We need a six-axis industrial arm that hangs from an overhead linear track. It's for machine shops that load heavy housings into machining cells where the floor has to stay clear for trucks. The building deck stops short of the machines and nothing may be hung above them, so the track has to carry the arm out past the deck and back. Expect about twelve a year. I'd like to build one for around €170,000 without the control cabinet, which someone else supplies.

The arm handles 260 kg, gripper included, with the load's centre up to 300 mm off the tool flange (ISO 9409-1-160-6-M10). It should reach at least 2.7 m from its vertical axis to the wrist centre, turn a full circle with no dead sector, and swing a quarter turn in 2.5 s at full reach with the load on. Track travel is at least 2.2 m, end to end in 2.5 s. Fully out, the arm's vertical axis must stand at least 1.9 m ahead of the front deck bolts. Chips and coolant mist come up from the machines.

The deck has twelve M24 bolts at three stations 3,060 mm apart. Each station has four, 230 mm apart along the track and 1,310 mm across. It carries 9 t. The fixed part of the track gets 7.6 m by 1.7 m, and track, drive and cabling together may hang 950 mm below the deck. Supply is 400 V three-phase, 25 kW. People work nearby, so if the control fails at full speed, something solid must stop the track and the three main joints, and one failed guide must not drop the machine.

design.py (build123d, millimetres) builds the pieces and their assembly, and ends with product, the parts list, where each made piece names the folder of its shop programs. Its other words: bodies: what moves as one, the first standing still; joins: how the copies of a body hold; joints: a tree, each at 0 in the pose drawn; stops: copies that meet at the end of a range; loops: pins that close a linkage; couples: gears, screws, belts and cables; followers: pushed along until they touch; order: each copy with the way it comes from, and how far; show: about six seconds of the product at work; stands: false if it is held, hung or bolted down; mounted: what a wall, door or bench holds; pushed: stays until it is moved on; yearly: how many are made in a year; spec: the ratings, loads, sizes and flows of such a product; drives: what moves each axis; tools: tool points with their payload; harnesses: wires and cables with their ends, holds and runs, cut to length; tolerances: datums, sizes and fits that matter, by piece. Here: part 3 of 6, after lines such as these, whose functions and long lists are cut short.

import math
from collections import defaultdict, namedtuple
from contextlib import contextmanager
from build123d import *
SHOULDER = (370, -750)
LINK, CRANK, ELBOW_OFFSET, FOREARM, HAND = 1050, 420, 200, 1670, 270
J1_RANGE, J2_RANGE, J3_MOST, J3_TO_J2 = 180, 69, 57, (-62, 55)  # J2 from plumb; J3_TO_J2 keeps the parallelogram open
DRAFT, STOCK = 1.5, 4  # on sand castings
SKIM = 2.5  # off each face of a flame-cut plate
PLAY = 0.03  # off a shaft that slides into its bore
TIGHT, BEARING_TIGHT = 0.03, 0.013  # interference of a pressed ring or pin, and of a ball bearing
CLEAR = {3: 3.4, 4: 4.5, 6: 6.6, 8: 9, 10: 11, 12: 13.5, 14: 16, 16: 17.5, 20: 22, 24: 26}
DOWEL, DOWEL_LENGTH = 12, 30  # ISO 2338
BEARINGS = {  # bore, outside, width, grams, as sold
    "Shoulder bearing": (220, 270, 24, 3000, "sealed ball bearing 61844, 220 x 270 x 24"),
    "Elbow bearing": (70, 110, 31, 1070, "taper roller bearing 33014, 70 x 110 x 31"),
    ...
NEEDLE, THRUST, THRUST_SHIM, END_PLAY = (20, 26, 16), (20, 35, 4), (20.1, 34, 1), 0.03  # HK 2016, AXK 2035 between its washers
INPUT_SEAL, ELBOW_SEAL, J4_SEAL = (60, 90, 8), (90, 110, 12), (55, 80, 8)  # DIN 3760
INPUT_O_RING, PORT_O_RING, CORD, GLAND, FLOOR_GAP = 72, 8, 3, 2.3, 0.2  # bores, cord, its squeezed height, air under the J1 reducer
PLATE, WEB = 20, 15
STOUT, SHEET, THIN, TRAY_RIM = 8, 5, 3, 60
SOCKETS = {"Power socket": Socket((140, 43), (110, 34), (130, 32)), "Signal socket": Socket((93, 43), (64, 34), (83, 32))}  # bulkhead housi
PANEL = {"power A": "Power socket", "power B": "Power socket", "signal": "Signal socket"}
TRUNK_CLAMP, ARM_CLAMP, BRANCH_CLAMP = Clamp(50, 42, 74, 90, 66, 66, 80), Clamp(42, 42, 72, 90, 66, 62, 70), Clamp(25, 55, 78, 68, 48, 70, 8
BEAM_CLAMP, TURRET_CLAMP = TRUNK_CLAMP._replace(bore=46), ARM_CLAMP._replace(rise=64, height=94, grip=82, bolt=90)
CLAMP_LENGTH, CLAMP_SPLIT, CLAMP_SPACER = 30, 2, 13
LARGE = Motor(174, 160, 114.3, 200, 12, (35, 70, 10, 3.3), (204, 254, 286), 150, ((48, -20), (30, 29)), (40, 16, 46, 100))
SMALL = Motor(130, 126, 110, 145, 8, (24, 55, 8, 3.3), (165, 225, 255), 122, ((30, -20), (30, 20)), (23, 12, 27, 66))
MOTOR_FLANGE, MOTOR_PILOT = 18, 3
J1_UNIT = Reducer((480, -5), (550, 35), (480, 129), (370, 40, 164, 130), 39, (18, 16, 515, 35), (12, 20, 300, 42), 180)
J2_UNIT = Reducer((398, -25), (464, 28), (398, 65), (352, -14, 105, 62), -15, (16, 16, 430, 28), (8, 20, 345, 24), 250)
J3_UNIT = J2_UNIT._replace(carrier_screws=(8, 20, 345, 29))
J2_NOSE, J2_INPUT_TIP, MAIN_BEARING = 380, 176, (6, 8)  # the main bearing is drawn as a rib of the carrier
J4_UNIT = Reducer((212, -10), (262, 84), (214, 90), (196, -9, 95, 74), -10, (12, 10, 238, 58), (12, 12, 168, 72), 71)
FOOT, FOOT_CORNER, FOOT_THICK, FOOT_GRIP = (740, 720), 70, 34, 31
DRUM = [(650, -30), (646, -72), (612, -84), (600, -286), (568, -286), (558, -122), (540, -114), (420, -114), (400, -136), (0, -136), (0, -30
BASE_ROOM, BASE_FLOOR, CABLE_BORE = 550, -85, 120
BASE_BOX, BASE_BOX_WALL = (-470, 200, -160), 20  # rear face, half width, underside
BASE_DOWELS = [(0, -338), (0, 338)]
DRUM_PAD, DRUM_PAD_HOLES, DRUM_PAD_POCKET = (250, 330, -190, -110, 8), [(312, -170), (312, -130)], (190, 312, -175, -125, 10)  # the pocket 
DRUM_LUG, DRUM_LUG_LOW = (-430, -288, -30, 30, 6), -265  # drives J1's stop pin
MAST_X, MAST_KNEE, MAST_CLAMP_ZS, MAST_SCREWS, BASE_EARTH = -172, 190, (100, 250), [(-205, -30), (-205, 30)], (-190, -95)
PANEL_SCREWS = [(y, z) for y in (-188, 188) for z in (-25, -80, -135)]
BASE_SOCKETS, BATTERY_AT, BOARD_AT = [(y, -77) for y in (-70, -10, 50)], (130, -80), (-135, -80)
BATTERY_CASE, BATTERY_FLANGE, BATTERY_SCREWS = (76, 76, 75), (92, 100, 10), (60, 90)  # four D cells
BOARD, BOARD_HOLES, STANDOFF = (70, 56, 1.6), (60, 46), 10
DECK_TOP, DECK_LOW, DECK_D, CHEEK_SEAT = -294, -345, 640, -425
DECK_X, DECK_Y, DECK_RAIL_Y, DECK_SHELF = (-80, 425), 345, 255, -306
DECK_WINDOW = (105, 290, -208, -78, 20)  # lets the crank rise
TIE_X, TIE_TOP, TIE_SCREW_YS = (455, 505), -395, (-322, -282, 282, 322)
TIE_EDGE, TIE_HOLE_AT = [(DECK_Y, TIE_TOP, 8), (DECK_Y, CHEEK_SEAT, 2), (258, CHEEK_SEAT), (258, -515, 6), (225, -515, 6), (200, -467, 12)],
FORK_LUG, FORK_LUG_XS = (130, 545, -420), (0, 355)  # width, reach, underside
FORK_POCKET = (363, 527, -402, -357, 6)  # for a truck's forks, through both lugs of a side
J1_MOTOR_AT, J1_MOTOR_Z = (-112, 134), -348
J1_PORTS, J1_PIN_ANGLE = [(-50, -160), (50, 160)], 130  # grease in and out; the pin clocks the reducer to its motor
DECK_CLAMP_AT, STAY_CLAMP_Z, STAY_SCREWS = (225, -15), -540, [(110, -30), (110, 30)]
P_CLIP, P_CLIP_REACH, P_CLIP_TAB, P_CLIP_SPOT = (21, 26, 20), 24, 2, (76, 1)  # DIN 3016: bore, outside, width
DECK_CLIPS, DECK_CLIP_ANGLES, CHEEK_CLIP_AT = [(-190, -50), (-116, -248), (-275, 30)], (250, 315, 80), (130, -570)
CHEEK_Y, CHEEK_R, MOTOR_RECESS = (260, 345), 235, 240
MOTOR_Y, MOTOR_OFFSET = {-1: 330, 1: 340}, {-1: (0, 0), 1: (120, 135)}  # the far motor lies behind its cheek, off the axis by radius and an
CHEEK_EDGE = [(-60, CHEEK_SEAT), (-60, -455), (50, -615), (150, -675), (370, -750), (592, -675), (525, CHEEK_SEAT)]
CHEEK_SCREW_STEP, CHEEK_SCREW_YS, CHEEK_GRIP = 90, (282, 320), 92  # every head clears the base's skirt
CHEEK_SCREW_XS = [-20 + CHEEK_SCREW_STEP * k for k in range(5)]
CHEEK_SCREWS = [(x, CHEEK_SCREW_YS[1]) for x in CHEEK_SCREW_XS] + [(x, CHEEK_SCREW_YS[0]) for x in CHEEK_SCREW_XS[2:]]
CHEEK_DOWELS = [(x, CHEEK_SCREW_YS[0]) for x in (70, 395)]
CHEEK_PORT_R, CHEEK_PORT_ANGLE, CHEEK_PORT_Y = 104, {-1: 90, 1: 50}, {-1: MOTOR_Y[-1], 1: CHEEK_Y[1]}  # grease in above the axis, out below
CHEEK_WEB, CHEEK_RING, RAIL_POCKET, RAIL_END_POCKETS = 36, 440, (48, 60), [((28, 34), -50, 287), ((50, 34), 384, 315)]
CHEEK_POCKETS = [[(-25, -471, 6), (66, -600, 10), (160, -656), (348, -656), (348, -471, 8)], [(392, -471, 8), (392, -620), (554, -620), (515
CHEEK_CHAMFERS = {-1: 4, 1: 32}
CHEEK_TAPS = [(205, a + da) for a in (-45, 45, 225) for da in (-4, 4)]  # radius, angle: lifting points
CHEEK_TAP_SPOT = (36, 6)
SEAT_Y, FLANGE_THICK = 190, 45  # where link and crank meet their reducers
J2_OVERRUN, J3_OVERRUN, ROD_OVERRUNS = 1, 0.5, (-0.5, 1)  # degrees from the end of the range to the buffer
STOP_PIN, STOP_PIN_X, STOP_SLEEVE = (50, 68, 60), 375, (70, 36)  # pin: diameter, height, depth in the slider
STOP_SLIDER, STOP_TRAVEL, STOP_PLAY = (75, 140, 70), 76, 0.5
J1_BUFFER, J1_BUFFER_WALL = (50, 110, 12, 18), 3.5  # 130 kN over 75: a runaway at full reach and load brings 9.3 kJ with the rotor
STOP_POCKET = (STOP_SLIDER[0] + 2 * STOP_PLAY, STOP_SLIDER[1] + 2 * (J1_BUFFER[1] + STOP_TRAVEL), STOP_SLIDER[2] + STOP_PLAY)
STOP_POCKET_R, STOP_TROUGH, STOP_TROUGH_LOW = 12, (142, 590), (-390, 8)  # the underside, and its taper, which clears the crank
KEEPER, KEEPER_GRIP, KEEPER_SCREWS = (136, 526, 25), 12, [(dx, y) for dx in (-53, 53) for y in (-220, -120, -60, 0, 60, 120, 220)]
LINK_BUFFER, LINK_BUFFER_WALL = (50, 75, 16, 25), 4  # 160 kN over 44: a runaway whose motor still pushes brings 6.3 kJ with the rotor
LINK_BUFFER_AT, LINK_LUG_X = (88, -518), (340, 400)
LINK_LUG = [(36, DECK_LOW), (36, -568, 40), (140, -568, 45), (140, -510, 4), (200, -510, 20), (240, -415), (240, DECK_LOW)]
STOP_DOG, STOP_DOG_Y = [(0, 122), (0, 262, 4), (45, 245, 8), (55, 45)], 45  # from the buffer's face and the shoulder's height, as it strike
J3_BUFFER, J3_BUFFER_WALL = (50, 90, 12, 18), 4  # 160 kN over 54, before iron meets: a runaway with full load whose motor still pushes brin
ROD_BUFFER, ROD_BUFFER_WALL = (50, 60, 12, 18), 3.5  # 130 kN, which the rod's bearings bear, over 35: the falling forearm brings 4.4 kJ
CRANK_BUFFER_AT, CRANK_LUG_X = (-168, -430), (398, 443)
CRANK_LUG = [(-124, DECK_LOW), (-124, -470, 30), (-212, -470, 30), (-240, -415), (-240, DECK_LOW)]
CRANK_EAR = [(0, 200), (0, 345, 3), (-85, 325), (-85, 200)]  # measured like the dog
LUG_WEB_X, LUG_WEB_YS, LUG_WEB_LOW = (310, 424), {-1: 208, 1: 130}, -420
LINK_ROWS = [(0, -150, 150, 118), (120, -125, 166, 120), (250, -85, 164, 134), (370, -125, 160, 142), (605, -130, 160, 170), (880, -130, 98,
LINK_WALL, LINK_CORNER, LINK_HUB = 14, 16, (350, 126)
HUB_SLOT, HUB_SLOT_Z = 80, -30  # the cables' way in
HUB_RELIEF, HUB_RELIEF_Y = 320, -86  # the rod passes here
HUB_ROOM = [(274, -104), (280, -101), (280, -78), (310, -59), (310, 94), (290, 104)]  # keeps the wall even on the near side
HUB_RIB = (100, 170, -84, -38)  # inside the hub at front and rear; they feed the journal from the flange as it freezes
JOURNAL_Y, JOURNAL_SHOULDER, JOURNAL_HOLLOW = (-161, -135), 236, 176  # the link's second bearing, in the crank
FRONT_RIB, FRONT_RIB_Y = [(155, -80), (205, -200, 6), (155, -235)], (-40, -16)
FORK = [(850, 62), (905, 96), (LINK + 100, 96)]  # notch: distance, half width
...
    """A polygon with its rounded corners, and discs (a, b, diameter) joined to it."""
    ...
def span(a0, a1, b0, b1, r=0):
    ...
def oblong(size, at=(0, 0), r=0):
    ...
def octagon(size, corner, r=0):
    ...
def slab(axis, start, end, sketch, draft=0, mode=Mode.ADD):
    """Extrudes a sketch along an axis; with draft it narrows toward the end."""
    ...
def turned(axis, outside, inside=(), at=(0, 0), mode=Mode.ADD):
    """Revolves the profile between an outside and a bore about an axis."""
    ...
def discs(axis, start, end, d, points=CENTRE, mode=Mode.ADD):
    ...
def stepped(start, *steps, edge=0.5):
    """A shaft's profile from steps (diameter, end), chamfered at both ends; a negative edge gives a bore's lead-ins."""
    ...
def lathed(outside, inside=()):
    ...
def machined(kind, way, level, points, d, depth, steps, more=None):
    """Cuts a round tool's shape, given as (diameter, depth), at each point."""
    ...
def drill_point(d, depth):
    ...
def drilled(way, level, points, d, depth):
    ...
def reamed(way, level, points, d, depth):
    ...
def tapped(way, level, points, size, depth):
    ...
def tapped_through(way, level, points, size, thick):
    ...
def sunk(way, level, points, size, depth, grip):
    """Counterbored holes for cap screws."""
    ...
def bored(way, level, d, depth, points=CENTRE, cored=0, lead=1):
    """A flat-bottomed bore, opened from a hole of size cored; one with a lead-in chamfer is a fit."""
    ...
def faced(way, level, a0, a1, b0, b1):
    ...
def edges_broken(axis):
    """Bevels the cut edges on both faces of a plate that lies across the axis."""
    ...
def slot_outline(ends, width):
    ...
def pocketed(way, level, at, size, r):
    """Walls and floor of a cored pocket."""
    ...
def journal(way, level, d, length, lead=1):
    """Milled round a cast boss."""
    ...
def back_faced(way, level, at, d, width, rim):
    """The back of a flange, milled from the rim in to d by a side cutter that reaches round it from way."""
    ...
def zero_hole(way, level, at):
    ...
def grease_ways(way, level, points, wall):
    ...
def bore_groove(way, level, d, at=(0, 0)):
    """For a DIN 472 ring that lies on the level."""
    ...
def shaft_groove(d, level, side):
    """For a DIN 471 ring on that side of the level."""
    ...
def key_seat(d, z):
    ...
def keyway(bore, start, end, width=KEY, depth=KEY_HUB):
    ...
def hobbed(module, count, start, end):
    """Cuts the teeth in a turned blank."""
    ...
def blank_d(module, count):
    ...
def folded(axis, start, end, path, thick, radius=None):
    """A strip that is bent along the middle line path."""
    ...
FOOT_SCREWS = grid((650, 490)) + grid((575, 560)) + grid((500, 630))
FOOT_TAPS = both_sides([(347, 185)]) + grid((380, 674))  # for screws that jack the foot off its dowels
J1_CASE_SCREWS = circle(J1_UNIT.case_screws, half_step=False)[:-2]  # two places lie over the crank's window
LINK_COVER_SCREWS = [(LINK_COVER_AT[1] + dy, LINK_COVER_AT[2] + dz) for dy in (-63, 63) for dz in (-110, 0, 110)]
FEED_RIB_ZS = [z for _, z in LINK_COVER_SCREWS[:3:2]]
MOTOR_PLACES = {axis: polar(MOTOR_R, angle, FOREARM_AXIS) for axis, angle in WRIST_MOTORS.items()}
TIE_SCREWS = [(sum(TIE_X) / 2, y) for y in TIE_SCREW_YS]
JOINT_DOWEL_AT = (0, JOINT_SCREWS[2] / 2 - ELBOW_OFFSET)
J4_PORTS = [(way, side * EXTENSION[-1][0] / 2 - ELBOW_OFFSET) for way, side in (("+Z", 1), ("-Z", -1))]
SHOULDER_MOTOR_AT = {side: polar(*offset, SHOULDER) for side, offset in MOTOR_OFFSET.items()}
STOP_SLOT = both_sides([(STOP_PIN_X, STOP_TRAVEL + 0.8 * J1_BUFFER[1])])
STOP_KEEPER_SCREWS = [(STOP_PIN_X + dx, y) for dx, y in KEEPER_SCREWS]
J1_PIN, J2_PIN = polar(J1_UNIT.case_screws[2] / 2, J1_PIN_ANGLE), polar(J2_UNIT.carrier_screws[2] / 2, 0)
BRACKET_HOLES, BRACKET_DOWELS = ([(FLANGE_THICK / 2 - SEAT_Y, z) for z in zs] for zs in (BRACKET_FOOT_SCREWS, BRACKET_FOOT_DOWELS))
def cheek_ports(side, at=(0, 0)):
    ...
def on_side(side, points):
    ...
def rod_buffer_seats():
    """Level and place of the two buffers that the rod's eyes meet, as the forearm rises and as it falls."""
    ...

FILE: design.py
# ================================================================ base
def base_body():
    rear, half, low = BASE_BOX
    with BuildPart() as body:
        slab("Z", STOCK, -FOOT_THICK, octagon(FOOT, FOOT_CORNER, 20), DRAFT)
        slab("Z", STOCK, low, span(rear - STOCK, -200, -half, half, 6), DRAFT)
        discs("Z", low - 1, BASE_FLOOR, BASE_ROOM + 30, mode=CUT)
        turned("Z", DRUM[:-2], DRUM[:-3:-1])
        slab("Z", low + 5, DRUM_LUG_LOW, span(*DRUM_LUG), DRAFT)
        slab("Z", 5 - FOOT_THICK, DRUM[2][1], span(*DRUM_PAD), DRAFT)
    return body.part


def base_room():
    rear, half, low = BASE_BOX
    inner = half - BASE_BOX_WALL - 4
    with BuildPart() as room:
        turned("Z", [(CABLE_BORE, -140), (CABLE_BORE, BASE_FLOOR - 25), (CABLE_BORE + 60, BASE_FLOOR), (BASE_ROOM - 16, BASE_FLOOR), (BASE_ROOM, BASE_FLOOR + 8), (BASE_ROOM, STOCK + 1)])
        slab("X", rear - STOCK - 1, -320, span(-inner, inner, low + BASE_BOX_WALL, -14, 10))
        slab("X", -330, -200, span(-130, 130, BASE_FLOOR, -14, 10))
        slab("Z", -FOOT_THICK, STOCK + 1, span(*DRUM_PAD_POCKET))
    return room.part


def make_base():
    rear, half, low = BASE_BOX
    carrier_face, (_, size, _, grip) = DECK_TOP + J1_UNIT.carrier[2], J1_UNIT.carrier_screws
    with BuildPart() as base:
        add(base_body())
        add(base_room(), mode=CUT)
        faced("+Z", 0, rear - 60, FOOT[0], -FOOT[1], FOOT[1])
        sunk("+Z", BASE_FLOOR, circle(J1_UNIT.carrier_screws), size, BASE_FLOOR - carrier_face - grip, grip)
        reamed("+Z", 0, BASE_DOWELS, DOWEL, DOWEL_LENGTH / 2 + 1)
        tapped("+Z", BASE_FLOOR, MAST_SCREWS + [BASE_EARTH], 8, 16)
        bored("-Z", DRUM[-2][1], J1_UNIT.carrier[0], carrier_face - DRUM[-2][1], cored=CABLE_BORE)
        sunk("-Z", -FOOT_THICK, FOOT_SCREWS, 20, FOOT_THICK - FOOT_GRIP, FOOT_GRIP)
        tapped("-Z", DRUM[2][1], DRUM_PAD_HOLES, 12, 24)
        tapped_through("+Z", 0, FOOT_TAPS, 12, FOOT_THICK)
        zero_hole("-Z", DRUM_LUG_LOW, (DRUM_LUG[0] + 40, 0))
        faced("-X", rear, -half - 60, half + 60, low - 40, 50)
        tapped("-X", rear, PANEL_SCREWS, 8, 18)
    return base.part


def make_cable_mast():
    foot, upper, half = BASE_FLOOR + STOUT / 2, -ARM_CLAMP.rise - STOUT / 2, ARM_CLAMP.width / 2
    path = [(MAST_SCREWS[0][0] - 25, foot), (MAST_X, foot), (MAST_X, MAST_KNEE), (upper, MAST_KNEE), (upper, MAST_CLAMP_ZS[1] + CLAMP_LENGTH / 2)]
    with BuildPart() as mast:
        folded("Y", -half, half, path, STOUT)
        discs("Z", BASE_FLOOR, BASE_FLOOR + STOUT, CLEAR[8], MAST_SCREWS, CUT)
        for way, level, z in zip(("-X", "+X"), (MAST_X - STOUT / 2, -ARM_CLAMP.rise), MAST_CLAMP_ZS):
            tapped_through(way, level, [p[::-1] for p in clamp_holes(ARM_CLAMP, (z, 0))], 8, STOUT)
    return mast.part


def make_connector_plate():
    rear, half, low = BASE_BOX
    face, sockets = rear - SHEET, list(zip(map(SOCKETS.get, PANEL.values()), BASE_SOCKETS))
    with BuildPart() as plate:
        slab("X", face, rear, span(-half - 2, half + 2, low, -2, 8))
        discs("X", face, rear, CLEAR[8], PANEL_SCREWS, CUT)
        for size, at in sockets:
            slab("X", face, rear, oblong((size.insert[1] + 2, size.insert[0] + 2), at, 2), mode=CUT)
        slab("X", face, rear, oblong((BATTERY_CASE[0] + 2, BATTERY_CASE[1] + 2), BATTERY_AT, 4), mode=CUT)
        edges_broken("X")
        for size, at in sockets:
            tapped_through("-X", face, grid(size.screws[::-1], at), 4, SHEET)
        tapped_through("-X", face, grid(BATTERY_SCREWS, BATTERY_AT), 4, SHEET)
        tapped_through("-X", face, grid(BOARD_HOLES, BOARD_AT), 3, SHEET)
    return plate.part


def make_battery_case():
    with BuildPart() as case:
        slab("Z", -BATTERY_CASE[2], BATTERY_FLANGE[2], oblong(BATTERY_CASE, r=6))
        slab("Z", 0, 4, oblong(BATTERY_FLANGE, r=6))
        discs("Z", 0, 4, CLEAR[4], grid(BATTERY_SCREWS), CUT)
    return case.part


def make_backup_board():
    with BuildPart() as board:
        with BuildSketch():
            Rectangle(*BOARD[:2])
            with GridLocations(*BOARD_HOLES, 2, 2):
                Circle(1.6, mode=CUT)
        extrude(amount=BOARD[2])
    return board.part


def make_standoff():
    with BuildPart() as standoff:
        with BuildSketch():
            RegularPolygon(2.75, 6, major_radius=False)
        extrude(amount=STANDOFF)
        discs("Z", -SHEET, 0, 3)
        discs("Z", STANDOFF - 7, STANDOFF, 3, mode=CUT)
    return standoff.part


# ================================================================ turret: the cheeks are bolted on so that their inner faces can be milled
def turret_deck_body():
    width, reach, low = FORK_LUG
    with BuildPart() as body:
        turned("Z", [(DECK_D, DECK_LOW), (DECK_D - 3, DECK_TOP + STOCK)])
        slab("Z", DECK_LOW, DECK_SHELF, span(*DECK_X, -DECK_Y, DECK_Y, 15), DRAFT)
        for level, taper in ((DECK_TOP + STOCK, DRAFT), STOP_TROUGH_LOW):
            slab("Z", DECK_LOW, level, oblong(STOP_TROUGH, (STOP_PIN_X, 0), 12), taper)
        slab("Z", DECK_TOP + STOCK, DECK_LOW, span(*DECK_WINDOW), DRAFT, CUT)
        slab("X", *LINK_LUG_X, outline(LINK_LUG))
        slab("X", *CRANK_LUG_X, outline(CRANK_LUG))
        slab("Z", DECK_LOW, J1_MOTOR_Z - STOCK, oblong((LARGE.flange, LARGE.flange), J1_MOTOR_AT, 22), DRAFT)
        for side in (-1, 1):
            slab("Z", DECK_LOW, CHEEK_SEAT - STOCK, span(*DECK_X, side * DECK_RAIL_Y, side * DECK_Y, 15), DRAFT)
            slab("Z", DECK_LOW, LUG_WEB_LOW, span(*LUG_WEB_X, side * LUG_WEB_YS[side], side * (DECK_RAIL_Y + 30), 10), DRAFT)
            for x in FORK_LUG_XS:
                slab("Z", DECK_LOW, low, span(x - width / 2, x + width / 2, side * (DECK_Y - 20), side * reach, 8), DRAFT)
            for size, x, y in RAIL_END_POCKETS + [(RAIL_POCKET, x + CHEEK_SCREW_STEP / 2, sum(CHEEK_SCREW_YS) / 2) for x in CHEEK_SCREW_XS[:-1]]:
                slab("Z", CHEEK_SEAT - STOCK, DECK_LOW - 1, oblong(size, (x, side * y), 12), DRAFT, CUT)
        turned("Z", [(CABLE_BORE, DECK_LOW), (CABLE_BORE + 4, DECK_TOP + STOCK)], mode=CUT)
    return body.part


def stop_pocket_plan(stock):
    return oblong([size - 2 * stock for size in STOP_POCKET], (STOP_PIN_X, 0), STOP_POCKET_R - stock)


def turret_deck_room():
    pocket = span(*FORK_POCKET)
    with BuildPart() as room:
        for x in FORK_LUG_XS:
            for sketch in (pocket, pocket.mirror(Plane.YZ)):
                slab("X", x - FORK_LUG[0] / 2, x + FORK_LUG[0] / 2, sketch)
        slab("Z", DECK_TOP - STOP_POCKET[2] + STOCK, DECK_TOP + STOCK + 1, stop_pocket_plan(STOCK))
    return room.part


def motor_seat(way, level, at, wall):
    """Pilot, seal bore and screws of a large motor."""
    bored(way, level, INPUT_SEAL[0] + 8, wall + 0.5, [at], lead=0)
    bored(way, level, LARGE.pilot, MOTOR_PILOT + 1, [at], cored=INPUT_SEAL[0] + 8)
    bored(way, level - int(way[0] + "1") * (MOTOR_PILOT + 1), INPUT_SEAL[1], 2 * INPUT_SEAL[2], [at], cored=INPUT_SEAL[0] + 8)
    tapped(way, level, motor_holes(LARGE, at), LARGE.screw, 21)

def make_turret_deck():
    reach, floor = LARGE.flange / 2 + 22, DECK_TOP + J1_UNIT.spigot[1] - FLOOR_GAP
    with BuildPart() as deck:
        add(turret_deck_body())
        add(turret_deck_room(), mode=CUT)
        faced("+Z", DECK_TOP, -DECK_D, DECK_D, -DECK_D, DECK_D)
        bored("+Z", DECK_TOP, J1_UNIT.spigot[0], DECK_TOP - floor, cored=CABLE_BORE)
        for ring, places in ((INPUT_O_RING, [J1_MOTOR_AT]), (PORT_O_RING, J1_PORTS)):
            bored("+Z", floor, ring + 2 * CORD, GLAND - FLOOR_GAP, places, lead=0)
        pocketed("+Z", DECK_TOP, (STOP_PIN_X, 0), STOP_POCKET, STOP_POCKET_R)
        tapped("+Z", DECK_TOP, J1_CASE_SCREWS, J1_UNIT.case_screws[1], 29)
        reamed("+Z", DECK_TOP, [J1_PIN], DOWEL, DOWEL_LENGTH / 2 + 1)
        tapped("+Z", DECK_TOP, STOP_KEEPER_SCREWS, 12, 26)
        sunk("+Z", DECK_TOP, both_sides(CHEEK_SCREWS), 20, DECK_TOP - CHEEK_SEAT - CHEEK_GRIP, CHEEK_GRIP)
        for side in (-1, 1):
            faced("-Z", CHEEK_SEAT, DECK_X[0] - 60, DECK_X[1] + 60, side * (DECK_RAIL_Y - 10), side * (DECK_Y + 10))
        reamed("-Z", CHEEK_SEAT, both_sides(CHEEK_DOWELS), DOWEL, DOWEL_LENGTH / 2 + 1)
        faced("-Z", J1_MOTOR_Z, J1_MOTOR_AT[0] - 2 * reach, J1_MOTOR_AT[0] + 2 * reach, J1_MOTOR_AT[1] - reach, J1_MOTOR_AT[1] + reach)
        motor_seat("-Z", J1_MOTOR_Z, J1_MOTOR_AT, DECK_TOP - J1_MOTOR_Z)
        grease_ways("-Z", DECK_LOW, J1_PORTS, floor - DECK_LOW)
        tapped("-Z", DECK_LOW, clamp_holes(BRANCH_CLAMP, DECK_CLAMP_AT) + STAY_SCREWS + DECK_CLIPS, 8, 16)
        zero_hole("-Z", DECK_LOW, (15 - DECK_D / 2, 0))
        for (rear, front), at, buffer in ((LINK_LUG_X, LINK_BUFFER_AT, LINK_BUFFER), (CRANK_LUG_X, CRANK_BUFFER_AT, J3_BUFFER)):
            tapped_through("+X", front, [at], buffer[2], front - rear)
    return deck.part


def make_stop_slider():
    """Its top lies on z = 0."""
    with BuildPart() as slider:
        Box(*STOP_SLIDER, align=(Align.CENTER, Align.CENTER, Align.MAX))
        bored("+Z", 0, STOP_PIN[0], STOP_PIN[2])
        drilled("-Z", -STOP_SLIDER[2], CENTRE, CLEAR[12], STOP_SLIDER[2] - STOP_PIN[2] + 1)  # lets the air out, and a drift in
        for side in (-1, 1):
            tapped(y_way(side), side * STOP_SLIDER[1] / 2, [(0, -STOP_SLIDER[2] / 2)], J1_BUFFER[2], J1_BUFFER[3] + 3)
    return slider.part


def make_stop_pin():
    """Shrunk into the slider, under z = 0."""
    d, height, depth = STOP_PIN
    with BuildPart() as pin:
        lathed(stepped(-depth, (d + 2 * TIGHT, height), edge=1))
    return pin.part


def make_stop_keeper():
    top = DECK_TOP + KEEPER[2]
    with BuildPart() as keeper:
        slab("Z", DECK_TOP, top, oblong(KEEPER, (STOP_PIN_X, 0), 10))
        slab("Z", DECK_TOP, top, slot_outline(STOP_SLOT, STOP_PIN[0] + 2), mode=CUT)
        edges_broken("Z")
        sunk("+Z", top, STOP_KEEPER_SCREWS, 12, KEEPER[2] - KEEPER_GRIP, KEEPER_GRIP)
    return keeper.part


def make_cable_stay():
    foot, x, half = DECK_LOW - STOUT / 2, TURRET_CLAMP.rise + STOUT / 2, TURRET_CLAMP.width / 2
    with BuildPart() as stay:
        folded("Y", -half, half, [(STAY_SCREWS[0][0] + 25, foot), (x, foot), (x, STAY_CLAMP_Z - CLAMP_LENGTH / 2)], STOUT)
        discs("Z", DECK_LOW - STOUT, DECK_LOW, CLEAR[8], STAY_SCREWS, CUT)
        tapped_through("-X", TURRET_CLAMP.rise, [p[::-1] for p in clamp_holes(TURRET_CLAMP, (STAY_CLAMP_Z, 0))], 8, STOUT)
    return stay.part


def cheek_body(side):
    inner, outer = CHEEK_Y
    edge = [(x, z + STOCK * (z == CHEEK_SEAT)) for x, z in CHEEK_EDGE]
    with BuildPart() as body:
        slab("Y", side * inner, side * outer, outline(edge, [(*SHOULDER, 2 * CHEEK_R)]), DRAFT)
        chamfer(body.faces().sort_by(Axis.Y)[-(side > 0)].edges().filter_by(lambda e: e.center().Z < CHEEK_SEAT), CHEEK_CHAMFERS[side])
        if side < 0:
            turned("Y", [(MOTOR_RECESS - 10, -MOTOR_Y[side] - STOCK), (MOTOR_RECESS - 8, -outer)], at=SHOULDER, mode=CUT)
    return body.part


def cheek_room(side):
    start, floor = side * (CHEEK_Y[0] - 1), side * (SEAT_Y + J2_UNIT.carrier[2] - STOCK)
    with BuildPart() as room:
        for corners in CHEEK_POCKETS:
            slab("Y", start, side * (CHEEK_Y[1] - CHEEK_WEB), outline(corners))
        discs("Y", start, side * CHEEK_Y[1], CHEEK_RING, [SHOULDER], CUT)
        discs("Y", start, floor, J2_NOSE - 2 * STOCK, [SHOULDER])
    return room.part


def cheek(side):
    (inner, outer), out, back = CHEEK_Y, y_way(side), y_way(-side)
    floor, (_, size, _, grip) = SEAT_Y + J2_UNIT.carrier[2], (J2_UNIT if side > 0 else J3_UNIT).carrier_screws
    with BuildPart() as part:
        add(cheek_body(side))
        add(cheek_room(side), mode=CUT)
        bored(back, side * inner, J2_NOSE, floor - inner, [SHOULDER])
        bored(out, side * outer, MOTOR_RECESS, outer - MOTOR_Y[side], [SHOULDER_MOTOR_AT[side]], lead=0)
        motor_seat(out, side * MOTOR_Y[side], SHOULDER_MOTOR_AT[side], MOTOR_Y[side] - floor)
        sunk(out, side * outer, circle(J2_UNIT.carrier_screws, SHOULDER), size, outer - floor - grip, grip)
        faced("+Z", CHEEK_SEAT, CHEEK_EDGE[0][0] - 60, CHEEK_EDGE[-1][0] + 60, side * (inner - 20), side * (outer + 20))
        tapped("+Z", CHEEK_SEAT, on_side(side, CHEEK_SCREWS), 20, 32)
        tapped("+Z", CHEEK_SEAT, [p for p in TIE_SCREWS if p[1] * side > 0], 16, 30)
        reamed("+Z", CHEEK_SEAT, on_side(side, CHEEK_DOWELS), DOWEL, DOWEL_LENGTH / 2 + 1)
        bored(out, side * outer, *P_CLIP_SPOT, [CHEEK_CLIP_AT], lead=0)
        tapped(out, side * (outer - P_CLIP_SPOT[1]), [CHEEK_CLIP_AT], 8, 16)
        zero_hole("+X", SHOULDER[0] + CHEEK_R, (side * (inner + 20), SHOULDER[1]))
        grease_ways(out, side * CHEEK_PORT_Y[side], cheek_ports(side, SHOULDER), CHEEK_PORT_Y[side] - floor)
        if side > 0:
            reamed(back, floor, [(SHOULDER[0] + J2_PIN[0], SHOULDER[1])], DOWEL, DOWEL_LENGTH / 2 + 1)
        else:
            taps = [polar(r, angle, SHOULDER) for r, angle in CHEEK_TAPS]
            bored(out, -outer, *CHEEK_TAP_SPOT, taps, lead=0)
            tapped(out, CHEEK_TAP_SPOT[1] - outer, taps, 20, 30)
    return part.part


def make_near_cheek():
    return cheek(-1)


def make_far_cheek():
    return cheek(1)


def make_cheek_tie():
    with BuildPart() as tie:
        slab("X", *TIE_X, outline(left_and_right(TIE_EDGE)))
        edges_broken("X")
        drilled("+X", TIE_X[1], [TIE_HOLE_AT], 25, TIE_X[1] - TIE_X[0] + 1)
        drilled("+Z", TIE_TOP, TIE_SCREWS, CLEAR[16], TIE_TOP - CHEEK_SEAT + 1)
    return tie.part


def make_cable_clip():
    """Its screw stands on the origin; the bundle runs along x."""
    bore, outside, width = P_CLIP
    with BuildPart() as clip:
        slab("Z", 0, P_CLIP_TAB, span(-width / 2, width / 2, -width / 2, P_CLIP_REACH))
        discs("X", -width / 2, width / 2, outside, [(P_CLIP_REACH, outside / 2)])
        discs("X", -width / 2, width / 2, bore, [(P_CLIP_REACH, outside / 2)], CUT)
        discs("Z", 0, P_CLIP_TAB, CLEAR[8], CENTRE, CUT)
    return clip.part


# ================================================================ main link, crank and rod
def link_loft(rows, wall=0):
    """Front and rear fall away from the parting at y = 0."""
    sections = []
    for s, rear, front, half in rows:
        rear, front, half, r = rear + wall, front - wall, half - wall, LINK_CORNER - wall / 2
        lean = half * math.tan(math.radians(DRAFT))
        corners = [(front, 0), (front - lean, half, r), (rear + lean, half, r), (rear, 0), (rear + lean, -half, r), (front - lean, -half, r)]
        sections.append(outline(corners).face().moved(Pos(0, 0, -s)))
    loft(sections, ruled=True)


def main_link_body():
    (hub, half), (face, *cover_at), (tip, shoulder) = LINK_HUB, LINK_COVER_AT, JOURNAL_Y
    buffer_face = LINK_LUG_X[1] + LINK_BUFFER[1] - SHOULDER[0]
    dog = outline([(buffer_face + x, *rest) for x, *rest in STOP_DOG]).rotate(Axis.Z, -J2_RANGE - J2_OVERRUN)
    boss = BEARINGS["Shoulder bearing"][0] + 2 * STOCK
    with BuildPart() as body:
        link_loft(LINK_ROWS)
        turned("Y", [(boss, tip), (boss + 1, shoulder - STOCK), (JOURNAL_SHOULDER, shoulder - STOCK), (JOURNAL_SHOULDER + 1, -half), (HUB_RELIEF - 20, -half), (HUB_RELIEF - 2, 10 - half),
                     (HUB_RELIEF, HUB_RELIEF_Y), (hub - 4, HUB_RELIEF_Y + 16), (hub, 0), (hub - 6, half - 12), (hub + 50, SEAT_Y - FLANGE_THICK + 1)])
        turned("Y", [(JOURNAL_HOLLOW, tip), (JOURNAL_HOLLOW - 4, -half - 10), (JOURNAL_HOLLOW - 20, -half - 2)], mode=CUT)
        slab("Y", SEAT_Y - FLANGE_THICK, SEAT_Y + STOCK, outline([], [(0, 0, 2 * CHEEK_R)]), DRAFT)
        for sketch in (dog, dog.mirror(Plane.YZ)):
            slab("Y", STOP_DOG_Y, SEAT_Y - FLANGE_THICK + 1, sketch)
        slab("Y", *FRONT_RIB_Y, outline(FRONT_RIB))
        floor, pocket = SEAT_Y + J2_UNIT.spigot[1], J2_UNIT.spigot[0] - 2 * STOCK
        turned("Y", [(hub - 80, half + 4), (hub - 20, floor + STOCK), (pocket - 2, floor + STOCK), (pocket, SEAT_Y + STOCK)], mode=CUT)
        turned("Y", [(ELBOW_BOSS, -ELBOW_BOSS_Y - STOCK), (ELBOW_BOSS + 14, 0), (ELBOW_BOSS, ELBOW_BOSS_Y + STOCK)], at=(0, -LINK))
        slab("X", face - STOCK, face + 25, oblong(LINK_COVER, cover_at, 12))
    return body.part


def main_link_room():
    (hub, _), (face, *cover_at), (rear, front, throat) = LINK_HUB, LINK_COVER_AT, LINK_THROAT
    before, after = LINK_ROWS[-3:-1]
    share = (LINK_ROOM_END - before[0]) / (after[0] - before[0])
    with BuildPart() as room:
        for side in (-1, 1):
            loft([span(*xs, side * inner, side * outer, PRONG_CORNER).face().moved(Pos(0, 0, -s)) for s, *xs, inner, outer in PRONG_ROOM], ruled=True)
        discs("Y", -ELBOW_BOSS_Y, ELBOW_BOSS_Y, PRONG_FLOOR, [(0, -LINK)], CUT)
        link_loft([*LINK_ROWS[:-2], [a + (b - a) * share for a, b in zip(before, after)]], LINK_WALL)
        turned("Y", HUB_ROOM)
        for rib in (span(*HUB_RIB, 8), span(*HUB_RIB, 8).mirror(Plane.YZ)):
            slab("Y", -LINK_HUB[1], LINK_HUB[1], rib, mode=CUT)
        for level, at in rod_buffer_seats():
            discs("X", face, level + ROD_BUFFER_BOSS[1], ROD_BUFFER_BOSS[0], [at], CUT)
            discs("X", face, level - STOCK, ROD_BUFFER_ROOM, [at])
        slab("X", face, face + 34, oblong(LINK_COVER, cover_at, 12), mode=CUT)
        for z in FEED_RIB_ZS:
            slab("Y", cover_at[0] + LINK_WINDOW[0] / 2 - 10, LINK_ROWS[-1][3], oblong(FEED_RIB, (face + FEED_RIB[0] / 2, z), 6), mode=CUT)
        slab("X", -hub / 2 - 5, hub / 2 + 5, span(-HUB_SLOT / 2, HUB_SLOT / 2, HUB_SLOT_Z, hub / 2 + 5, 20))
        slab("X", face - STOCK - 1, face + 50, oblong(LINK_WINDOW, cover_at, 25))
        slab("Z", -FORK[0][0] - 5, 5 - LINK_ROOM_END, span(rear, front, -throat, throat, 20))
        discs("Y", -ELBOW_BOSS_Y - STOCK - 1, ELBOW_BOSS_Y + STOCK + 1, ELBOW_CORE, [(0, -LINK)])
        slab("X", -140, 140, outline([(side * y, -s, 10) for side in (1, -1) for s, y in FORK[::side]]))
    return room.part


def reducer_seat(side, cored):
    """Where link and crank take the case of their reducer."""
    way, level = y_way(side), side * SEAT_Y
    bored(way, level, J2_UNIT.spigot[0], 1 - J2_UNIT.spigot[1], cored=cored)
    tapped(way, level, circle(J2_UNIT.case_screws), J2_UNIT.case_screws[1], 27)


def make_main_link():
    (face, cover_y, cover_z), (tip, shoulder) = LINK_COVER_AT, JOURNAL_Y
    with BuildPart() as link:
        add(main_link_body())
        add(main_link_room(), mode=CUT)
        faced("+Y", SEAT_Y, -360, 360, -280, 280)
        reducer_seat(1, LINK_HUB[0] - 40)
        for side in (1, -1):
            way, level = y_way(side), side * ELBOW_BOSS_Y
            faced(way, level, -ELBOW_BOSS, ELBOW_BOSS, -LINK - ELBOW_BOSS, ELBOW_BOSS - LINK)
            bored(way, level, BEARINGS["Elbow bearing"][1], ELBOW_BOSS_Y - ELBOW_SEAL_Y, [(0, -LINK)], cored=ELBOW_CORE)
            tapped(way, level, circle(CAP_SCREWS, (0, -LINK)), CAP_SCREWS[1], 18)
        journal("-Y", tip, BEARINGS["Shoulder bearing"][0] + TIGHT, shoulder - tip)
        faced("-X", face, cover_y - LINK_COVER[0] / 2 - 10, cover_y + LINK_COVER[0], cover_z - LINK_COVER[1], cover_z + LINK_COVER[1])
        tapped("-X", face, LINK_COVER_SCREWS, 8, 18)
        for level, at in rod_buffer_seats():
            bored("-X", level - STOCK, ROD_BUFFER_ROOM - 2 * STOCK, STOCK, [at], lead=0)
            tapped("-X", level, [at], ROD_BUFFER[2], ROD_BUFFER[3] + 3)
        zero_hole("+X", CHEEK_R, (SEAT_Y - FLANGE_THICK + 9, 0))
    return link.part


def make_link_cover():
    face, y, z = LINK_COVER_AT
    with BuildPart() as cover:
        slab("X", face - STOUT, face, oblong(LINK_COVER, (y, z), 12))
        discs("X", face - STOUT, face, CLEAR[8], LINK_COVER_SCREWS, CUT)
        tapped_through("+X", face, [p[::-1] for p in clamp_holes(BRANCH_CLAMP, (z, y))], 8, STOUT)
    return cover.part


def make_stud_cylinder(d, height, stud, reach):
    """A breather, standing on z = 0."""
    with BuildPart() as body:
        turned("Z", stepped(-reach, (stud, 0), (d, height), edge=1))
    return body.part


def make_crush_buffer(size, wall):
    """A tube between two end plates, standing on z = 0; its bead starts the first fold."""
    d, height, stud, reach = size
    tube = [(d, wall), (d, height - 28), (d + 2, height - 18), (d, height - 8), (d, height - wall)]
    with BuildPart() as buffer:
        turned("Z", [(stud, -reach), (stud, 0), (d, 0), *tube, (d, height)])
        turned("Z", [*[(across - 2 * wall, z) for across, z in tube], (wall, height - wall), (wall, height)], mode=CUT)
    return buffer.part


def make_elbow_pin():
    """Shrunk into the lug up to its shoulder; the end screw clamps bearing, spacer and lug against it."""
    (bore, _, width), shoulder = BEARINGS["Elbow bearing"][:3], ELBOW_SHOULDER_Y
    with BuildPart() as pin:
        lathed([(bore - 2, -shoulder - width), (bore + TIGHT, 1 - shoulder - width), (bore + TIGHT, -shoulder), (ELBOW_PIN - 2, -shoulder), (ELBOW_PIN, 3 - shoulder),
                (ELBOW_PIN, LUG_SPOT[1] - LUG_Y), (ELBOW_SEAT + 2 * TIGHT, LUG_SPOT[1] - LUG_Y), (ELBOW_SEAT + 2 * TIGHT, SPACER_Y - 4), (ELBOW_SEAT - PLAY, SPACER_Y - 1),
                (ELBOW_SEAT - PLAY, shoulder - 2), (ELBOW_SEAT - 2, shoulder - 1), (bore + TIGHT, shoulder - 1), (bore + TIGHT, shoulder + width - 2), (bore - 2, shoulder + width - 1)])
        tapped("+Z", shoulder + width - 1, CENTRE, 16, 28)
    return pin.part


def make_elbow_spacer():
    with BuildPart() as spacer:
        lathed(stepped(SPACER_Y, (ELBOW_PIN - PLAY, ELBOW_SHOULDER_Y)), stepped(SPACER_Y, (ELBOW_SEAT, ELBOW_SHOULDER_Y), edge=-0.3))
    return spacer.part


def make_elbow_end_plate():
    with BuildPart() as plate:
        Cylinder(ELBOW_END_PLATE / 2, PLATE, align=STANDING)
        Hole(CLEAR[16] / 2)
    return plate.part


def make_elbow_cap():
    """Its spigot preloads the outer ring through the shims."""
    _, outside, width = BEARINGS["Elbow bearing"][:3]
    spigot = ELBOW_SHOULDER_Y + width + ELBOW_SHIM[2] - ELBOW_BOSS_Y
    with BuildPart() as cap:
        lathed(stepped(spigot, (outside - 0.1, 0), (ELBOW_BOSS - 1, CAP_THICK), edge=1))
        bored("-Z", spigot, outside - 16, PLATE + 18, lead=0)
        sunk("+Z", CAP_THICK, circle(CAP_SCREWS), CAP_SCREWS[1], CAP_THICK - CAP_GRIP, CAP_GRIP)
    return cap.part


def crank_body():
    arm = both_sides([(-CHEEK_R / 2, CRANK_ROOT), (-CRANK, EYE / 2 - 2)])
    buffer_face = CRANK_LUG_X[0] - J3_BUFFER[1] - SHOULDER[0]
    ear = outline([(buffer_face + x, *rest) for x, *rest in CRANK_EAR]).rotate(Axis.Z, J3_MOST + J3_OVERRUN)
    with BuildPart() as body:
        slab("Y", FLANGE_THICK - SEAT_Y, -SEAT_Y - STOCK, outline(arm, [(0, 0, 2 * CHEEK_R), (-CRANK, 0, EYE)]), DRAFT)
        slab("Y", FLANGE_THICK - SEAT_Y, -SEAT_Y - STOCK, ear, DRAFT)
        slab("Y", FLANGE_THICK - SEAT_Y, CRANK_HUB[1], outline([], [(0, 0, CRANK_HUB[0])]), DRAFT)
        turned("Y", [(CRANK_BORE + 1, -SEAT_Y - STOCK), (CRANK_BORE - 2, FLANGE_THICK - SEAT_Y), (CRANK_BORE - 1, CRANK_HUB[1])], mode=CUT)
    return body.part


def rod_pin_seat():
    bored("-Y", -SEAT_Y, PIN_SEAT, FLANGE_THICK + 0.5, [(-CRANK, 0)])
    tapped("-Y", -SEAT_Y, circle(PIN_SCREWS, (-CRANK, 0)), PIN_SCREWS[1], 18)


def make_crank():
    floor = 1 - SEAT_Y - J2_UNIT.spigot[1]
    with BuildPart() as crank:
        add(crank_body())
        faced("-Y", -SEAT_Y, -2 * CRANK, CRANK, -CRANK, CRANK)
        reducer_seat(-1, CRANK_BORE - 2)
        bored("+Y", CRANK_HUB[1], BEARINGS["Shoulder bearing"][1], CRANK_HUB[1] - floor + 0.5, cored=CRANK_BORE - 2)  # a floating seat
        rod_pin_seat()
        zero_hole("+X", CHEEK_R, (FLANGE_THICK - SEAT_Y - 9, 0))
    return crank.part


def rod_outline():
    with BuildSketch() as flat:
        add(outline(ROD_EDGE, [(0, 0, EYE), (0, -LINK, EYE)]))
        fillet(flat.vertices().filter_by(lambda v: abs(v.X) < EYE / 2 - 1 and abs(v.Y + LINK / 2) > LINK / 2 - EYE), 40)
    return flat.sketch


def make_parallel_rod():
    _, outside, width = BEARINGS["Rod bearing"][:3]
    eyes = [(0, 0), (0, -LINK)]
    with BuildPart() as rod:
        slab("Y", 0, ROD_THICK, rod_outline())
        edges_broken("Y")
        bored("+Y", ROD_THICK, ROD_LIP_BORE, ROD_THICK + 0.5, eyes, cored=ROD_LIP_BORE - 2 * STOCK, lead=0)
        bored("+Y", ROD_THICK, outside - TIGHT, ROD_THICK - ROD_LIP, eyes, cored=ROD_LIP_BORE)
        for at in eyes:
            bore_groove("+Y", ROD_LIP + width, outside, at)
        tapped("-Y", 0, [(-16, z) for z in ROD_TAPS], 16, 24)
    return rod.part


def make_rod_pin():
    """Head's underside on z = 0."""
    bore, _, width = BEARINGS["Rod bearing"][:3]
    shoulder = SEAT_Y + ROD_Y + ROD_LIP
    with BuildPart() as pin:
        lathed(stepped(-PIN_HEAD[1], (PIN_HEAD[0], 0), (PIN_SEAT - PLAY, shoulder), (bore, shoulder + width + 7), edge=1))
        shaft_groove(bore, shoulder + width, 1)
        sunk("-Z", -PIN_HEAD[1], circle(PIN_SCREWS), PIN_SCREWS[1], PIN_HEAD[1] - CAP_GRIP, CAP_GRIP)
    return pin.part


# ================================================================ forearm
def tool_pads(pads):
    """Pads under the forearm for the user's valves and hoses."""
    for x, height in pads:
        for side in (-1, 1):
            slab("Y", 0, side * TOOL_PAD[1] / 2, span(x - TOOL_PAD[0] / 2, x + TOOL_PAD[0] / 2, -ELBOW_OFFSET - height, -ELBOW_OFFSET, 4), DRAFT)


def tool_pad_holes(pads):
    for x, height in pads:
        tapped("-Z", -ELBOW_OFFSET - height, [(x, -28), (x, 28)], 8, 12)


def grease_ports(body):
    for way, level, at, depth in GREASE_PORTS[body]:
        tapped(way, level, [at], 8, depth)


def elbow_housing_body():
    x, z, length, height, reach = SIDE_PAD
    with BuildPart() as body:
        turned("X", HOUSING, at=FOREARM_AXIS)
        turned("X", HOUSING_LIP, at=HOUSING_LIP_AT)
        for side in (-1, 1):
            slab("Y", 0, side * LUG_Y, outline(LUG_EDGE, [(0, 0, 2 * LUG_R)]), DRAFT)
        slab("Y", 0, -reach, oblong((length + 6, height + 6), (x, z), 14), DRAFT)
        tool_pads([*TOOL_PADS, LIFTING_PAD])
    return body.part


def elbow_housing_room():
    rear, (half, root, floor) = HOUSING_REAR - STOCK - 1, LUG_GROOVE
    with BuildPart() as room:
        slab("Y", -half, half, span(rear, 160, floor, LUG_R + 5))
        discs("Y", -half, half, 2 * root, mode=CUT)
        turned("X", [(GEAR_ROOM, rear), (GEAR_ROOM, BULKHEAD), (BULKHEAD_BORE, BULKHEAD), (BULKHEAD_BORE, HOUSING_ROOM[0][1]), *HOUSING_ROOM], at=FOREARM_AXIS)
        discs("X", rear, BULKHEAD, PINION_ROOM, MOTOR_PLACES.values())
        discs("X", rear, J6_PINION_ROOM[1], J6_PINION_ROOM[0], [MOTOR_PLACES["J6"]])
        discs("Y", -LUG_Y - 1, LUG_Y + 1, ELBOW_SEAT - 2 * STOCK)
    return room.part


def forearm_face(way, level):
    faced(way, level, -240, 240, -ELBOW_OFFSET - 240, 260 - ELBOW_OFFSET)


def make_elbow_housing():
    (_, outside, width), (_, pilot, pilot_width) = BEARINGS["J4 shaft bearing"][:3], BEARINGS["Pinion bearing"][:3]
    noses = [MOTOR_PLACES[axis] for axis in STEADIED]
    with BuildPart() as housing:
        add(elbow_housing_body())
        add(elbow_housing_room(), mode=CUT)
        forearm_face("+X", HOUSING_FRONT)
        bored("+X", HOUSING_FRONT, RING_SPIGOT[0], RING_SPIGOT[1] + 1, [FOREARM_AXIS], cored=HOUSING_ROOM[-1][0])
        tapped("+X", HOUSING_FRONT, circle(JOINT_SCREWS, FOREARM_AXIS), JOINT_SCREWS[1], 28)
        reamed("+X", HOUSING_FRONT, [JOINT_DOWEL_AT], JOINT_DOWEL[0], JOINT_DOWEL[1] - RING_THICK - JOINT_FLANGE + 1)
        forearm_face("-X", HOUSING_REAR)
        bored("-X", BULKHEAD, outside, J4_BEARING_X + width - BULKHEAD, [FOREARM_AXIS], cored=BULKHEAD_BORE)
        bore_groove("-X", J4_BEARING_X, outside, FOREARM_AXIS)
        bored("-X", BULKHEAD, pilot - 4, pilot_width + 2, noses, lead=0)
        bored("-X", BULKHEAD, pilot - BEARING_TIGHT, pilot_width + 1, noses, cored=pilot - 4, lead=0.5)
        tapped("-X", HOUSING_REAR, left_and_right(PLATE_SCREWS), 16, 29)
        reamed("-X", HOUSING_REAR, PLATE_DOWELS, DOWEL, DOWEL_LENGTH / 2 + 1)
        bored("+Y", LUG_Y, ELBOW_PIN + PLAY, LUG_Y - SPACER_Y, cored=ELBOW_SEAT - 2 * STOCK, lead=0)
        bored("-Y", -LUG_Y, *LUG_SPOT, cored=ELBOW_SEAT - 2 * STOCK, lead=0)
        for side, level in ((-1, LUG_Y - LUG_SPOT[1]), (1, SPACER_Y)):
            bored(y_way(side), side * level, ELBOW_SEAT, level + 1, cored=ELBOW_SEAT - 2 * STOCK, lead=0.5)
        way_y = MOTOR_PLACES["J6"][0]
        drilled("-Y", -SIDE_PAD[4], [GREASE_INLET], GREASE_WAY, SIDE_PAD[4] + way_y + 2)
        drilled("-X", BULKHEAD, [(way_y, GREASE_INLET[1])], GREASE_WAY, GREASE_INLET[0] - BULKHEAD + 2)
        tapped("-Y", -SIDE_PAD[4], left_and_right([GREASE_INLET]), 8, 12)
        grease_ports("forearm")
        tool_pad_holes(TOOL_PADS)
    return housing.part


def make_centring_ring():
    d, length = RING_SPIGOT
    with BuildPart() as ring:
        spigots = stepped(-length, (d - PLAY, RING_THICK + length))
        lathed([*spigots[:2], (d - PLAY, 0), *stepped(0, (HOUSING[-1][0] + 2, RING_THICK)), (d - PLAY, RING_THICK), *spigots[2:]],
               stepped(-length, (RING_BORE, RING_THICK + length), edge=-0.5))
        drilled("+Z", RING_THICK, circle(JOINT_SCREWS), CLEAR[JOINT_SCREWS[1]], RING_THICK + 1)
        reamed("+Z", RING_THICK, [(-JOINT_SCREWS[2] / 2, 0)], JOINT_DOWEL[0], RING_THICK + 1)
    return ring.part


def forearm_extension_body():
    with BuildPart() as body:
        turned("X", EXTENSION, at=FOREARM_AXIS)
        tool_pads(EXTENSION_PADS)
    return body.part


def forearm_extension_room():
    with BuildPart() as room:
        turned("X", [(EXTENSION_BORE, EXTENSION[0][1] - 1), *SEAL_WALL, (SEAL_WALL[-1][0], EXTENSION[-1][1] + 1)], at=FOREARM_AXIS)
    return room.part


def make_forearm_extension():
    rear = HOUSING_FRONT + RING_THICK
    with BuildPart() as tube:
        add(forearm_extension_body())
        add(forearm_extension_room(), mode=CUT)
        forearm_face("-X", rear)
        bored("-X", rear, RING_SPIGOT[0], RING_SPIGOT[1] + 1, [FOREARM_AXIS], cored=EXTENSION_BORE)
        back_faced("-X", rear + JOINT_FLANGE, FOREARM_AXIS, *JOINT_SEAT, EXTENSION[0][0])
        drilled("-X", rear, circle(JOINT_SCREWS, FOREARM_AXIS), CLEAR[JOINT_SCREWS[1]], JOINT_FLANGE + 1)
        reamed("-X", rear, [JOINT_DOWEL_AT], JOINT_DOWEL[0], JOINT_FLANGE + 1)
        forearm_face("+X", EXTENSION_FRONT)
        bored("+X", EXTENSION_FRONT, J4_UNIT.spigot[0], EXTENSION_FRONT - J4_FLOOR, [FOREARM_AXIS], cored=SEAL_WALL[-1][0])
        bored("+X", J4_FLOOR, J4_SEAL[1], J4_SEAL[2] + 1, [FOREARM_AXIS], cored=SEAL_WALL[-1][0])
        for way, level in J4_PORTS:
            grease_ways(way, level, [(J4_PORT_X, 0)], EXTENSION[-1][0] / 2 - J4_WAY_R + 1)
        drilled("+X", J4_FLOOR, [(0, side * J4_WAY_R - ELBOW_OFFSET) for side in (1, -1)], GREASE_WAY, J4_FLOOR - J4_PORT_X + 2)
        tapped("+X", EXTENSION_FRONT, circle(J4_UNIT.case_screws, FOREARM_AXIS), J4_UNIT.case_screws[1], 25)
        zero_hole("+Z", EXTENSION[-1][0] / 2 - ELBOW_OFFSET, (EXTENSION_FRONT - 15, 0))
    return tube.part

def rod_bracket_blank():
    edge = [(x + SKIM * (x == MOTOR_PLATE_X), *rest) for x, *rest in BRACKET_EDGE]
    with BuildPart() as blank:
        slab("Y", -SEAT_Y, FLANGE_THICK - SEAT_Y, outline(edge, [(-CRANK, 0, EYE + 2)]))
    return blank.part


def make_rod_bracket():
    """Bolted and dowelled by its foot to the motor plate, whose seats could not be milled beside it in one casting"""
    with BuildPart() as bracket:
        add(rod_bracket_blank())
        faced("+X", MOTOR_PLATE_X, -2 * SEAT_Y, 0, -CRANK, CRANK)
        edges_broken("Y")
        rod_pin_seat()
        tapped("+X", MOTOR_PLATE_X, BRACKET_HOLES, 20, 40)
        reamed("+X", MOTOR_PLATE_X, BRACKET_DOWELS, DOWEL, DOWEL_LENGTH / 2 + 1)
    return bracket.part


def make_motor_plate():
    places, near = list(MOTOR_PLACES.values()), left_and_right(MOTOR_PLATE_EDGE)[len(MOTOR_PLATE_EDGE):]
    thick, (_, outside, width) = HOUSING_REAR - MOTOR_PLATE_X, BEARINGS["Gear bearing"][:3]
    with BuildPart() as plate:
        slab("X", MOTOR_PLATE_X - SKIM, HOUSING_REAR + SKIM, outline([*MOTOR_PLATE_EDGE, near[0], *PLATE_EAR[::-1], *near[3:]]))
        forearm_face("+X", HOUSING_REAR)
        forearm_face("-X", MOTOR_PLATE_X)
        edges_broken("X")
        bored("+X", HOUSING_REAR, outside, width + 2, [FOREARM_AXIS], lead=0.5)  # the bearing floats: the J6 shaft is located at the wrist
        sunk("+X", HOUSING_REAR, BRACKET_HOLES, 20, thick - BRACKET_GRIP, BRACKET_GRIP)
        reamed("+X", HOUSING_REAR, PLATE_DOWELS, DOWEL, DOWEL_LENGTH / 2 + 1)
        bored("-X", MOTOR_PLATE_X, PINION_WAY, thick + 0.5, places, lead=0)
        bored("-X", MOTOR_PLATE_X, SMALL.pilot, MOTOR_PILOT + 1, places, cored=PINION_WAY)
        tapped("-X", MOTOR_PLATE_X, [p for at in places for p in motor_holes(SMALL, at)], SMALL.screw, 16)
        sunk("-X", MOTOR_PLATE_X, left_and_right(PLATE_SCREWS), 16, thick - PLATE_GRIP, PLATE_GRIP)
        reamed("-X", MOTOR_PLATE_X, BRACKET_DOWELS, DOWEL, DOWEL_LENGTH / 2 + 1)
        tapped("+Z", LUG_GROOVE[2], clamp_holes(BRANCH_CLAMP, (PLATE_CLAMP_X, 0)), 8, 15)
    return plate.part


# ================================================================ wrist drive
def motor_pinion(axis):
    d, _, key, depth = SMALL.shaft
    start, count, (bore, _, width) = GEAR_X[axis], SPUR_TEETH[axis][0], BEARINGS["Pinion bearing"][:3]
    outside = stepped(PINION_START, (PINION_HUB, start), (blank_d(SPUR_MODULE, count), start + SPUR_WIDTH), edge=0)
    if axis in STEADIED:
        outside += [(PINION_NECK, start + SPUR_WIDTH), *stepped(start, (PINION_NECK, PINION_BEARING_X), (bore - PLAY, PINION_BEARING_X + width))[2:]]
    end = outside[-1][1]
    with BuildPart() as pinion:
        lathed(outside, stepped(PINION_START, (d, end), edge=-0.5))
        hobbed(SPUR_MODULE, count, start, start + SPUR_WIDTH)
        keyway(d, PINION_START, end, key, depth)
        tapped("-X", -PINION_HUB / 2, [(0, PINION_START + 20)], 6, 10)
    return pinion.part


def spur_gear(module, count, hub, *bores):
    """The bore's steps are (diameter, end); the smallest has the keyway."""
    with BuildPart() as gear:
        lathed(stepped(0, (blank_d(module, count), SPUR_WIDTH), (hub[0], SPUR_WIDTH + hub[1]), edge=0), stepped(0, *bores, edge=-0.5))
        hobbed(module, count, 0, SPUR_WIDTH)
        keyway(min(bores)[0], 0, SPUR_WIDTH + hub[1])
    return gear.part


def shaft_gear(axis):
    d, end = SHAFTS[axis].d, SPUR_WIDTH + GEAR_HUBS[axis][1]
    bores = {"J4": [J4_GEAR_RECESS, (d, end)], "J5": [(d, SPUR_WIDTH), (BEARINGS["J5 gear bearing"][1], end)], "J6": [(d, end)]}
    return spur_gear(SPUR_MODULE, SPUR_TEETH[axis][1], GEAR_HUBS[axis], *bores[axis])


def make_side_gear():
    return spur_gear(SIDE_MODULE, SIDE_TEETH, SIDE_HUB, (SMALL_MITRE.bore, SPUR_WIDTH + SIDE_HUB[1]))


def make_idler_gear():
    start, end = -SIDE_Y[1] - SIDE_GEAR_Y + 0.2, SIDE_POCKET[1] - SIDE_Y[1] - SIDE_GEAR_Y - 0.2
    with BuildPart() as gear:
        lathed(stepped(start, (36, 0), (blank_d(SIDE_MODULE, SIDE_TEETH), SPUR_WIDTH), (36, end), edge=0), stepped(start, (NEEDLE[1], end), edge=-0.5))
        hobbed(SIDE_MODULE, SIDE_TEETH, 0, SPUR_WIDTH)
    return gear.part


def shaft_clips(axis):
    """Level and side of each circlip on a drive shaft, from the front."""
    rear, front = zip(GEAR_SEATS[axis], (-1, 1))
    return {"J4": [(J4_BEARING_X + BEARINGS["J4 shaft bearing"][2], 1), rear],
            "J5": [(FOREARM - LARGE_MITRE.back - BEARINGS["J5 shaft bearing"][2], -1), (STEADY_BEARING_X, -1), front, rear],
            "J6": [rear]}[axis]


FRONT_KEYS = {"J4": EXTENSION_FRONT + 14, "J5": FOREARM - MITRE_KEY}


def needle_seat(way, level):
    d, depth, mouth = NEEDLE[1], NEEDLE[2], NEEDLE[1] + 2 * SHAFT_LEAD
    machined("ream", way, level, CENTRE, d, depth, [(mouth, -1), (mouth, 0), (d, SHAFT_LEAD), *drill_point(d, depth + 1)], mouth)


def drive_shaft(axis):
    d, bore, rear, front = SHAFTS[axis]
    with BuildPart() as shaft:
        turned("Z", stepped(rear, (d, front), edge=SHAFT_LEAD))
        if bore:
            discs("Z", rear, front, bore, mode=CUT)
            key_seat(d, FRONT_KEYS[axis])
            for way, level in (("-Z", rear), ("+Z", front)) * (axis == "J5"):
                needle_seat(way, level)
        else:
            reamed("+X", d / 2, [(0, FOREARM - SMALL_MITRE.pin)], CROSS_PIN[0], d + 1)
        key_seat(d, sum(GEAR_SEATS[axis]) / 2)
        for level, side in shaft_clips(axis):
            shaft_groove(d, level, side)
    return shaft.part


def make_j4_pinion():
    return motor_pinion("J4")


def make_j5_pinion():
    return motor_pinion("J5")


def make_j6_pinion():
    return motor_pinion("J6")


def make_j4_gear():
    return shaft_gear("J4")


def make_j5_gear():
    return shaft_gear("J5")


def make_j6_gear():
    return shaft_gear("J6")


def make_j4_drive_shaft():
    return drive_shaft("J4")


def make_j5_drive_shaft():
    return drive_shaft("J5")


def make_j6_drive_shaft():
    return drive_shaft("J6")


def make_steady_bush():
    bore, outside, length = STEADY_BUSH
    with BuildPart() as bush:
        lathed(stepped(0, (outside, length)), stepped(0, (bore, length), edge=-1))
    return bush.part


def make_mitre_gear(mitre):
    """Apex at the origin, hub toward +z."""
    m, slope = mitre.module, math.sqrt(0.5)
    cone = m * mitre.teeth / 2 / slope
    inner, base = 1 - mitre.face / cone, cone * math.cos(math.radians(20))

    def rim(height, share=1):
        return 2 * (cone + height) * slope * share, (cone - height) * slope * share

    def flank(height, side):
        roll, pressure = math.acos(min(1, base / (cone + height))), math.radians(20)
        half = (math.pi / 4 + BACKLASH) * m / cone + math.tan(roll) - roll - math.tan(pressure) + pressure
        return (cone + height) * math.cos(half) - cone, side * (cone + height) * math.sin(half)

    with BuildSketch() as gap:
        with BuildLine():
            for side in (-1, 1):
                ThreePointArc(*[flank(h * m, side) for h in (-1.25, 0, 1.3)])
            for h in (-1.25, 1.3):
                Line(flank(h * m, -1), flank(h * m, 1))
        make_face()
    ends = [Plane(Vector(1, 0, 1) * cone * slope * share, x_dir=(1, 0, -1), z_dir=(1, 0, 1)) * scale(gap.sketch, share, about=(0, 0, 0)) for share in (inner - 0.08, 1.08)]
    cutter = loft(ends, ruled=True)
    front, heel, back_face = rim(-1.6 * m, inner), rim(-1.8 * m), mitre.bore + 8 if mitre is LARGE_MITRE else mitre.hub - 1
    with BuildPart() as gear:
        turned("Z", [front, rim(m, inner), rim(m), heel, (mitre.hub, heel[1]), (mitre.hub, mitre.back - 3), (back_face, mitre.back)], [(mitre.bore, front[1]), (mitre.bore, mitre.back)])
        with PolarLocations(0, mitre.teeth, 180 / mitre.teeth):
            add(cutter, mode=CUT)
        if mitre is LARGE_MITRE:
            keyway(mitre.bore, 0, mitre.back)
            discs("X", -mitre.hub, 0, 6, [(0, mitre.pin)], CUT)
        else:
            discs("X", -mitre.hub, mitre.hub, CROSS_PIN[0], [(0, mitre.pin)], CUT)
    return gear.part


def make_side_shaft():
    """Measured from its mitre gear's apex."""
    d, _, width = BEARINGS["Gear bearing"][:3]
    with BuildPart() as shaft:
        lathed(stepped(24, (d, SMALL_MITRE.back + width), (d + 6, SIDE_GEAR_Y), (d, SIDE_POCKET[1] - SIDE_Y[1] + width)))
        key_seat(d, SIDE_GEAR_Y + SPUR_WIDTH / 2 + 1)
        reamed("+X", d / 2, [(0, SMALL_MITRE.pin)], CROSS_PIN[0], d + 1)
    return shaft.part


def make_bearing_sleeve():
    _, outside, width = BEARINGS["J5 shaft bearing"][:3]
    flange, thick = SLEEVE_FLANGE
    rear = WRIST_REAR - thick / 2
    rear_seats = stepped(rear, (J4_SEAL[1], rear + J4_SEAL[2] + 1), (BEARINGS["J5 steady bearing"][1], SLEEVE_RELIEF), edge=-1)  # the steady bearing floats
    front_seat = stepped(SLEEVE_RELIEF, (SLEEVE_BORE, -LARGE_MITRE.back - width), (outside, SLEEVE_TIP), edge=-0.5)
    with BuildPart() as sleeve:
        lathed(stepped(rear, (flange - PLAY, rear + thick), (SLEEVE - PLAY, NECK_ROOM[1][1]), (SLEEVE - 1, SLEEVE_TIP)), rear_seats + front_seat[2:])
        bore_groove("+Z", -LARGE_MITRE.back, outside)
    return sleeve.part


# ================================================================ wrist
def wrist_housing_body():
    with BuildPart() as body:
        turned("X", NECK)
        turned("Y", KNUCKLE)
    return body.part


def wrist_housing_room():
    with BuildPart() as room:
        turned("X", NECK_ROOM)
        turned("Y", KNUCKLE_ROOM)
    return room.part
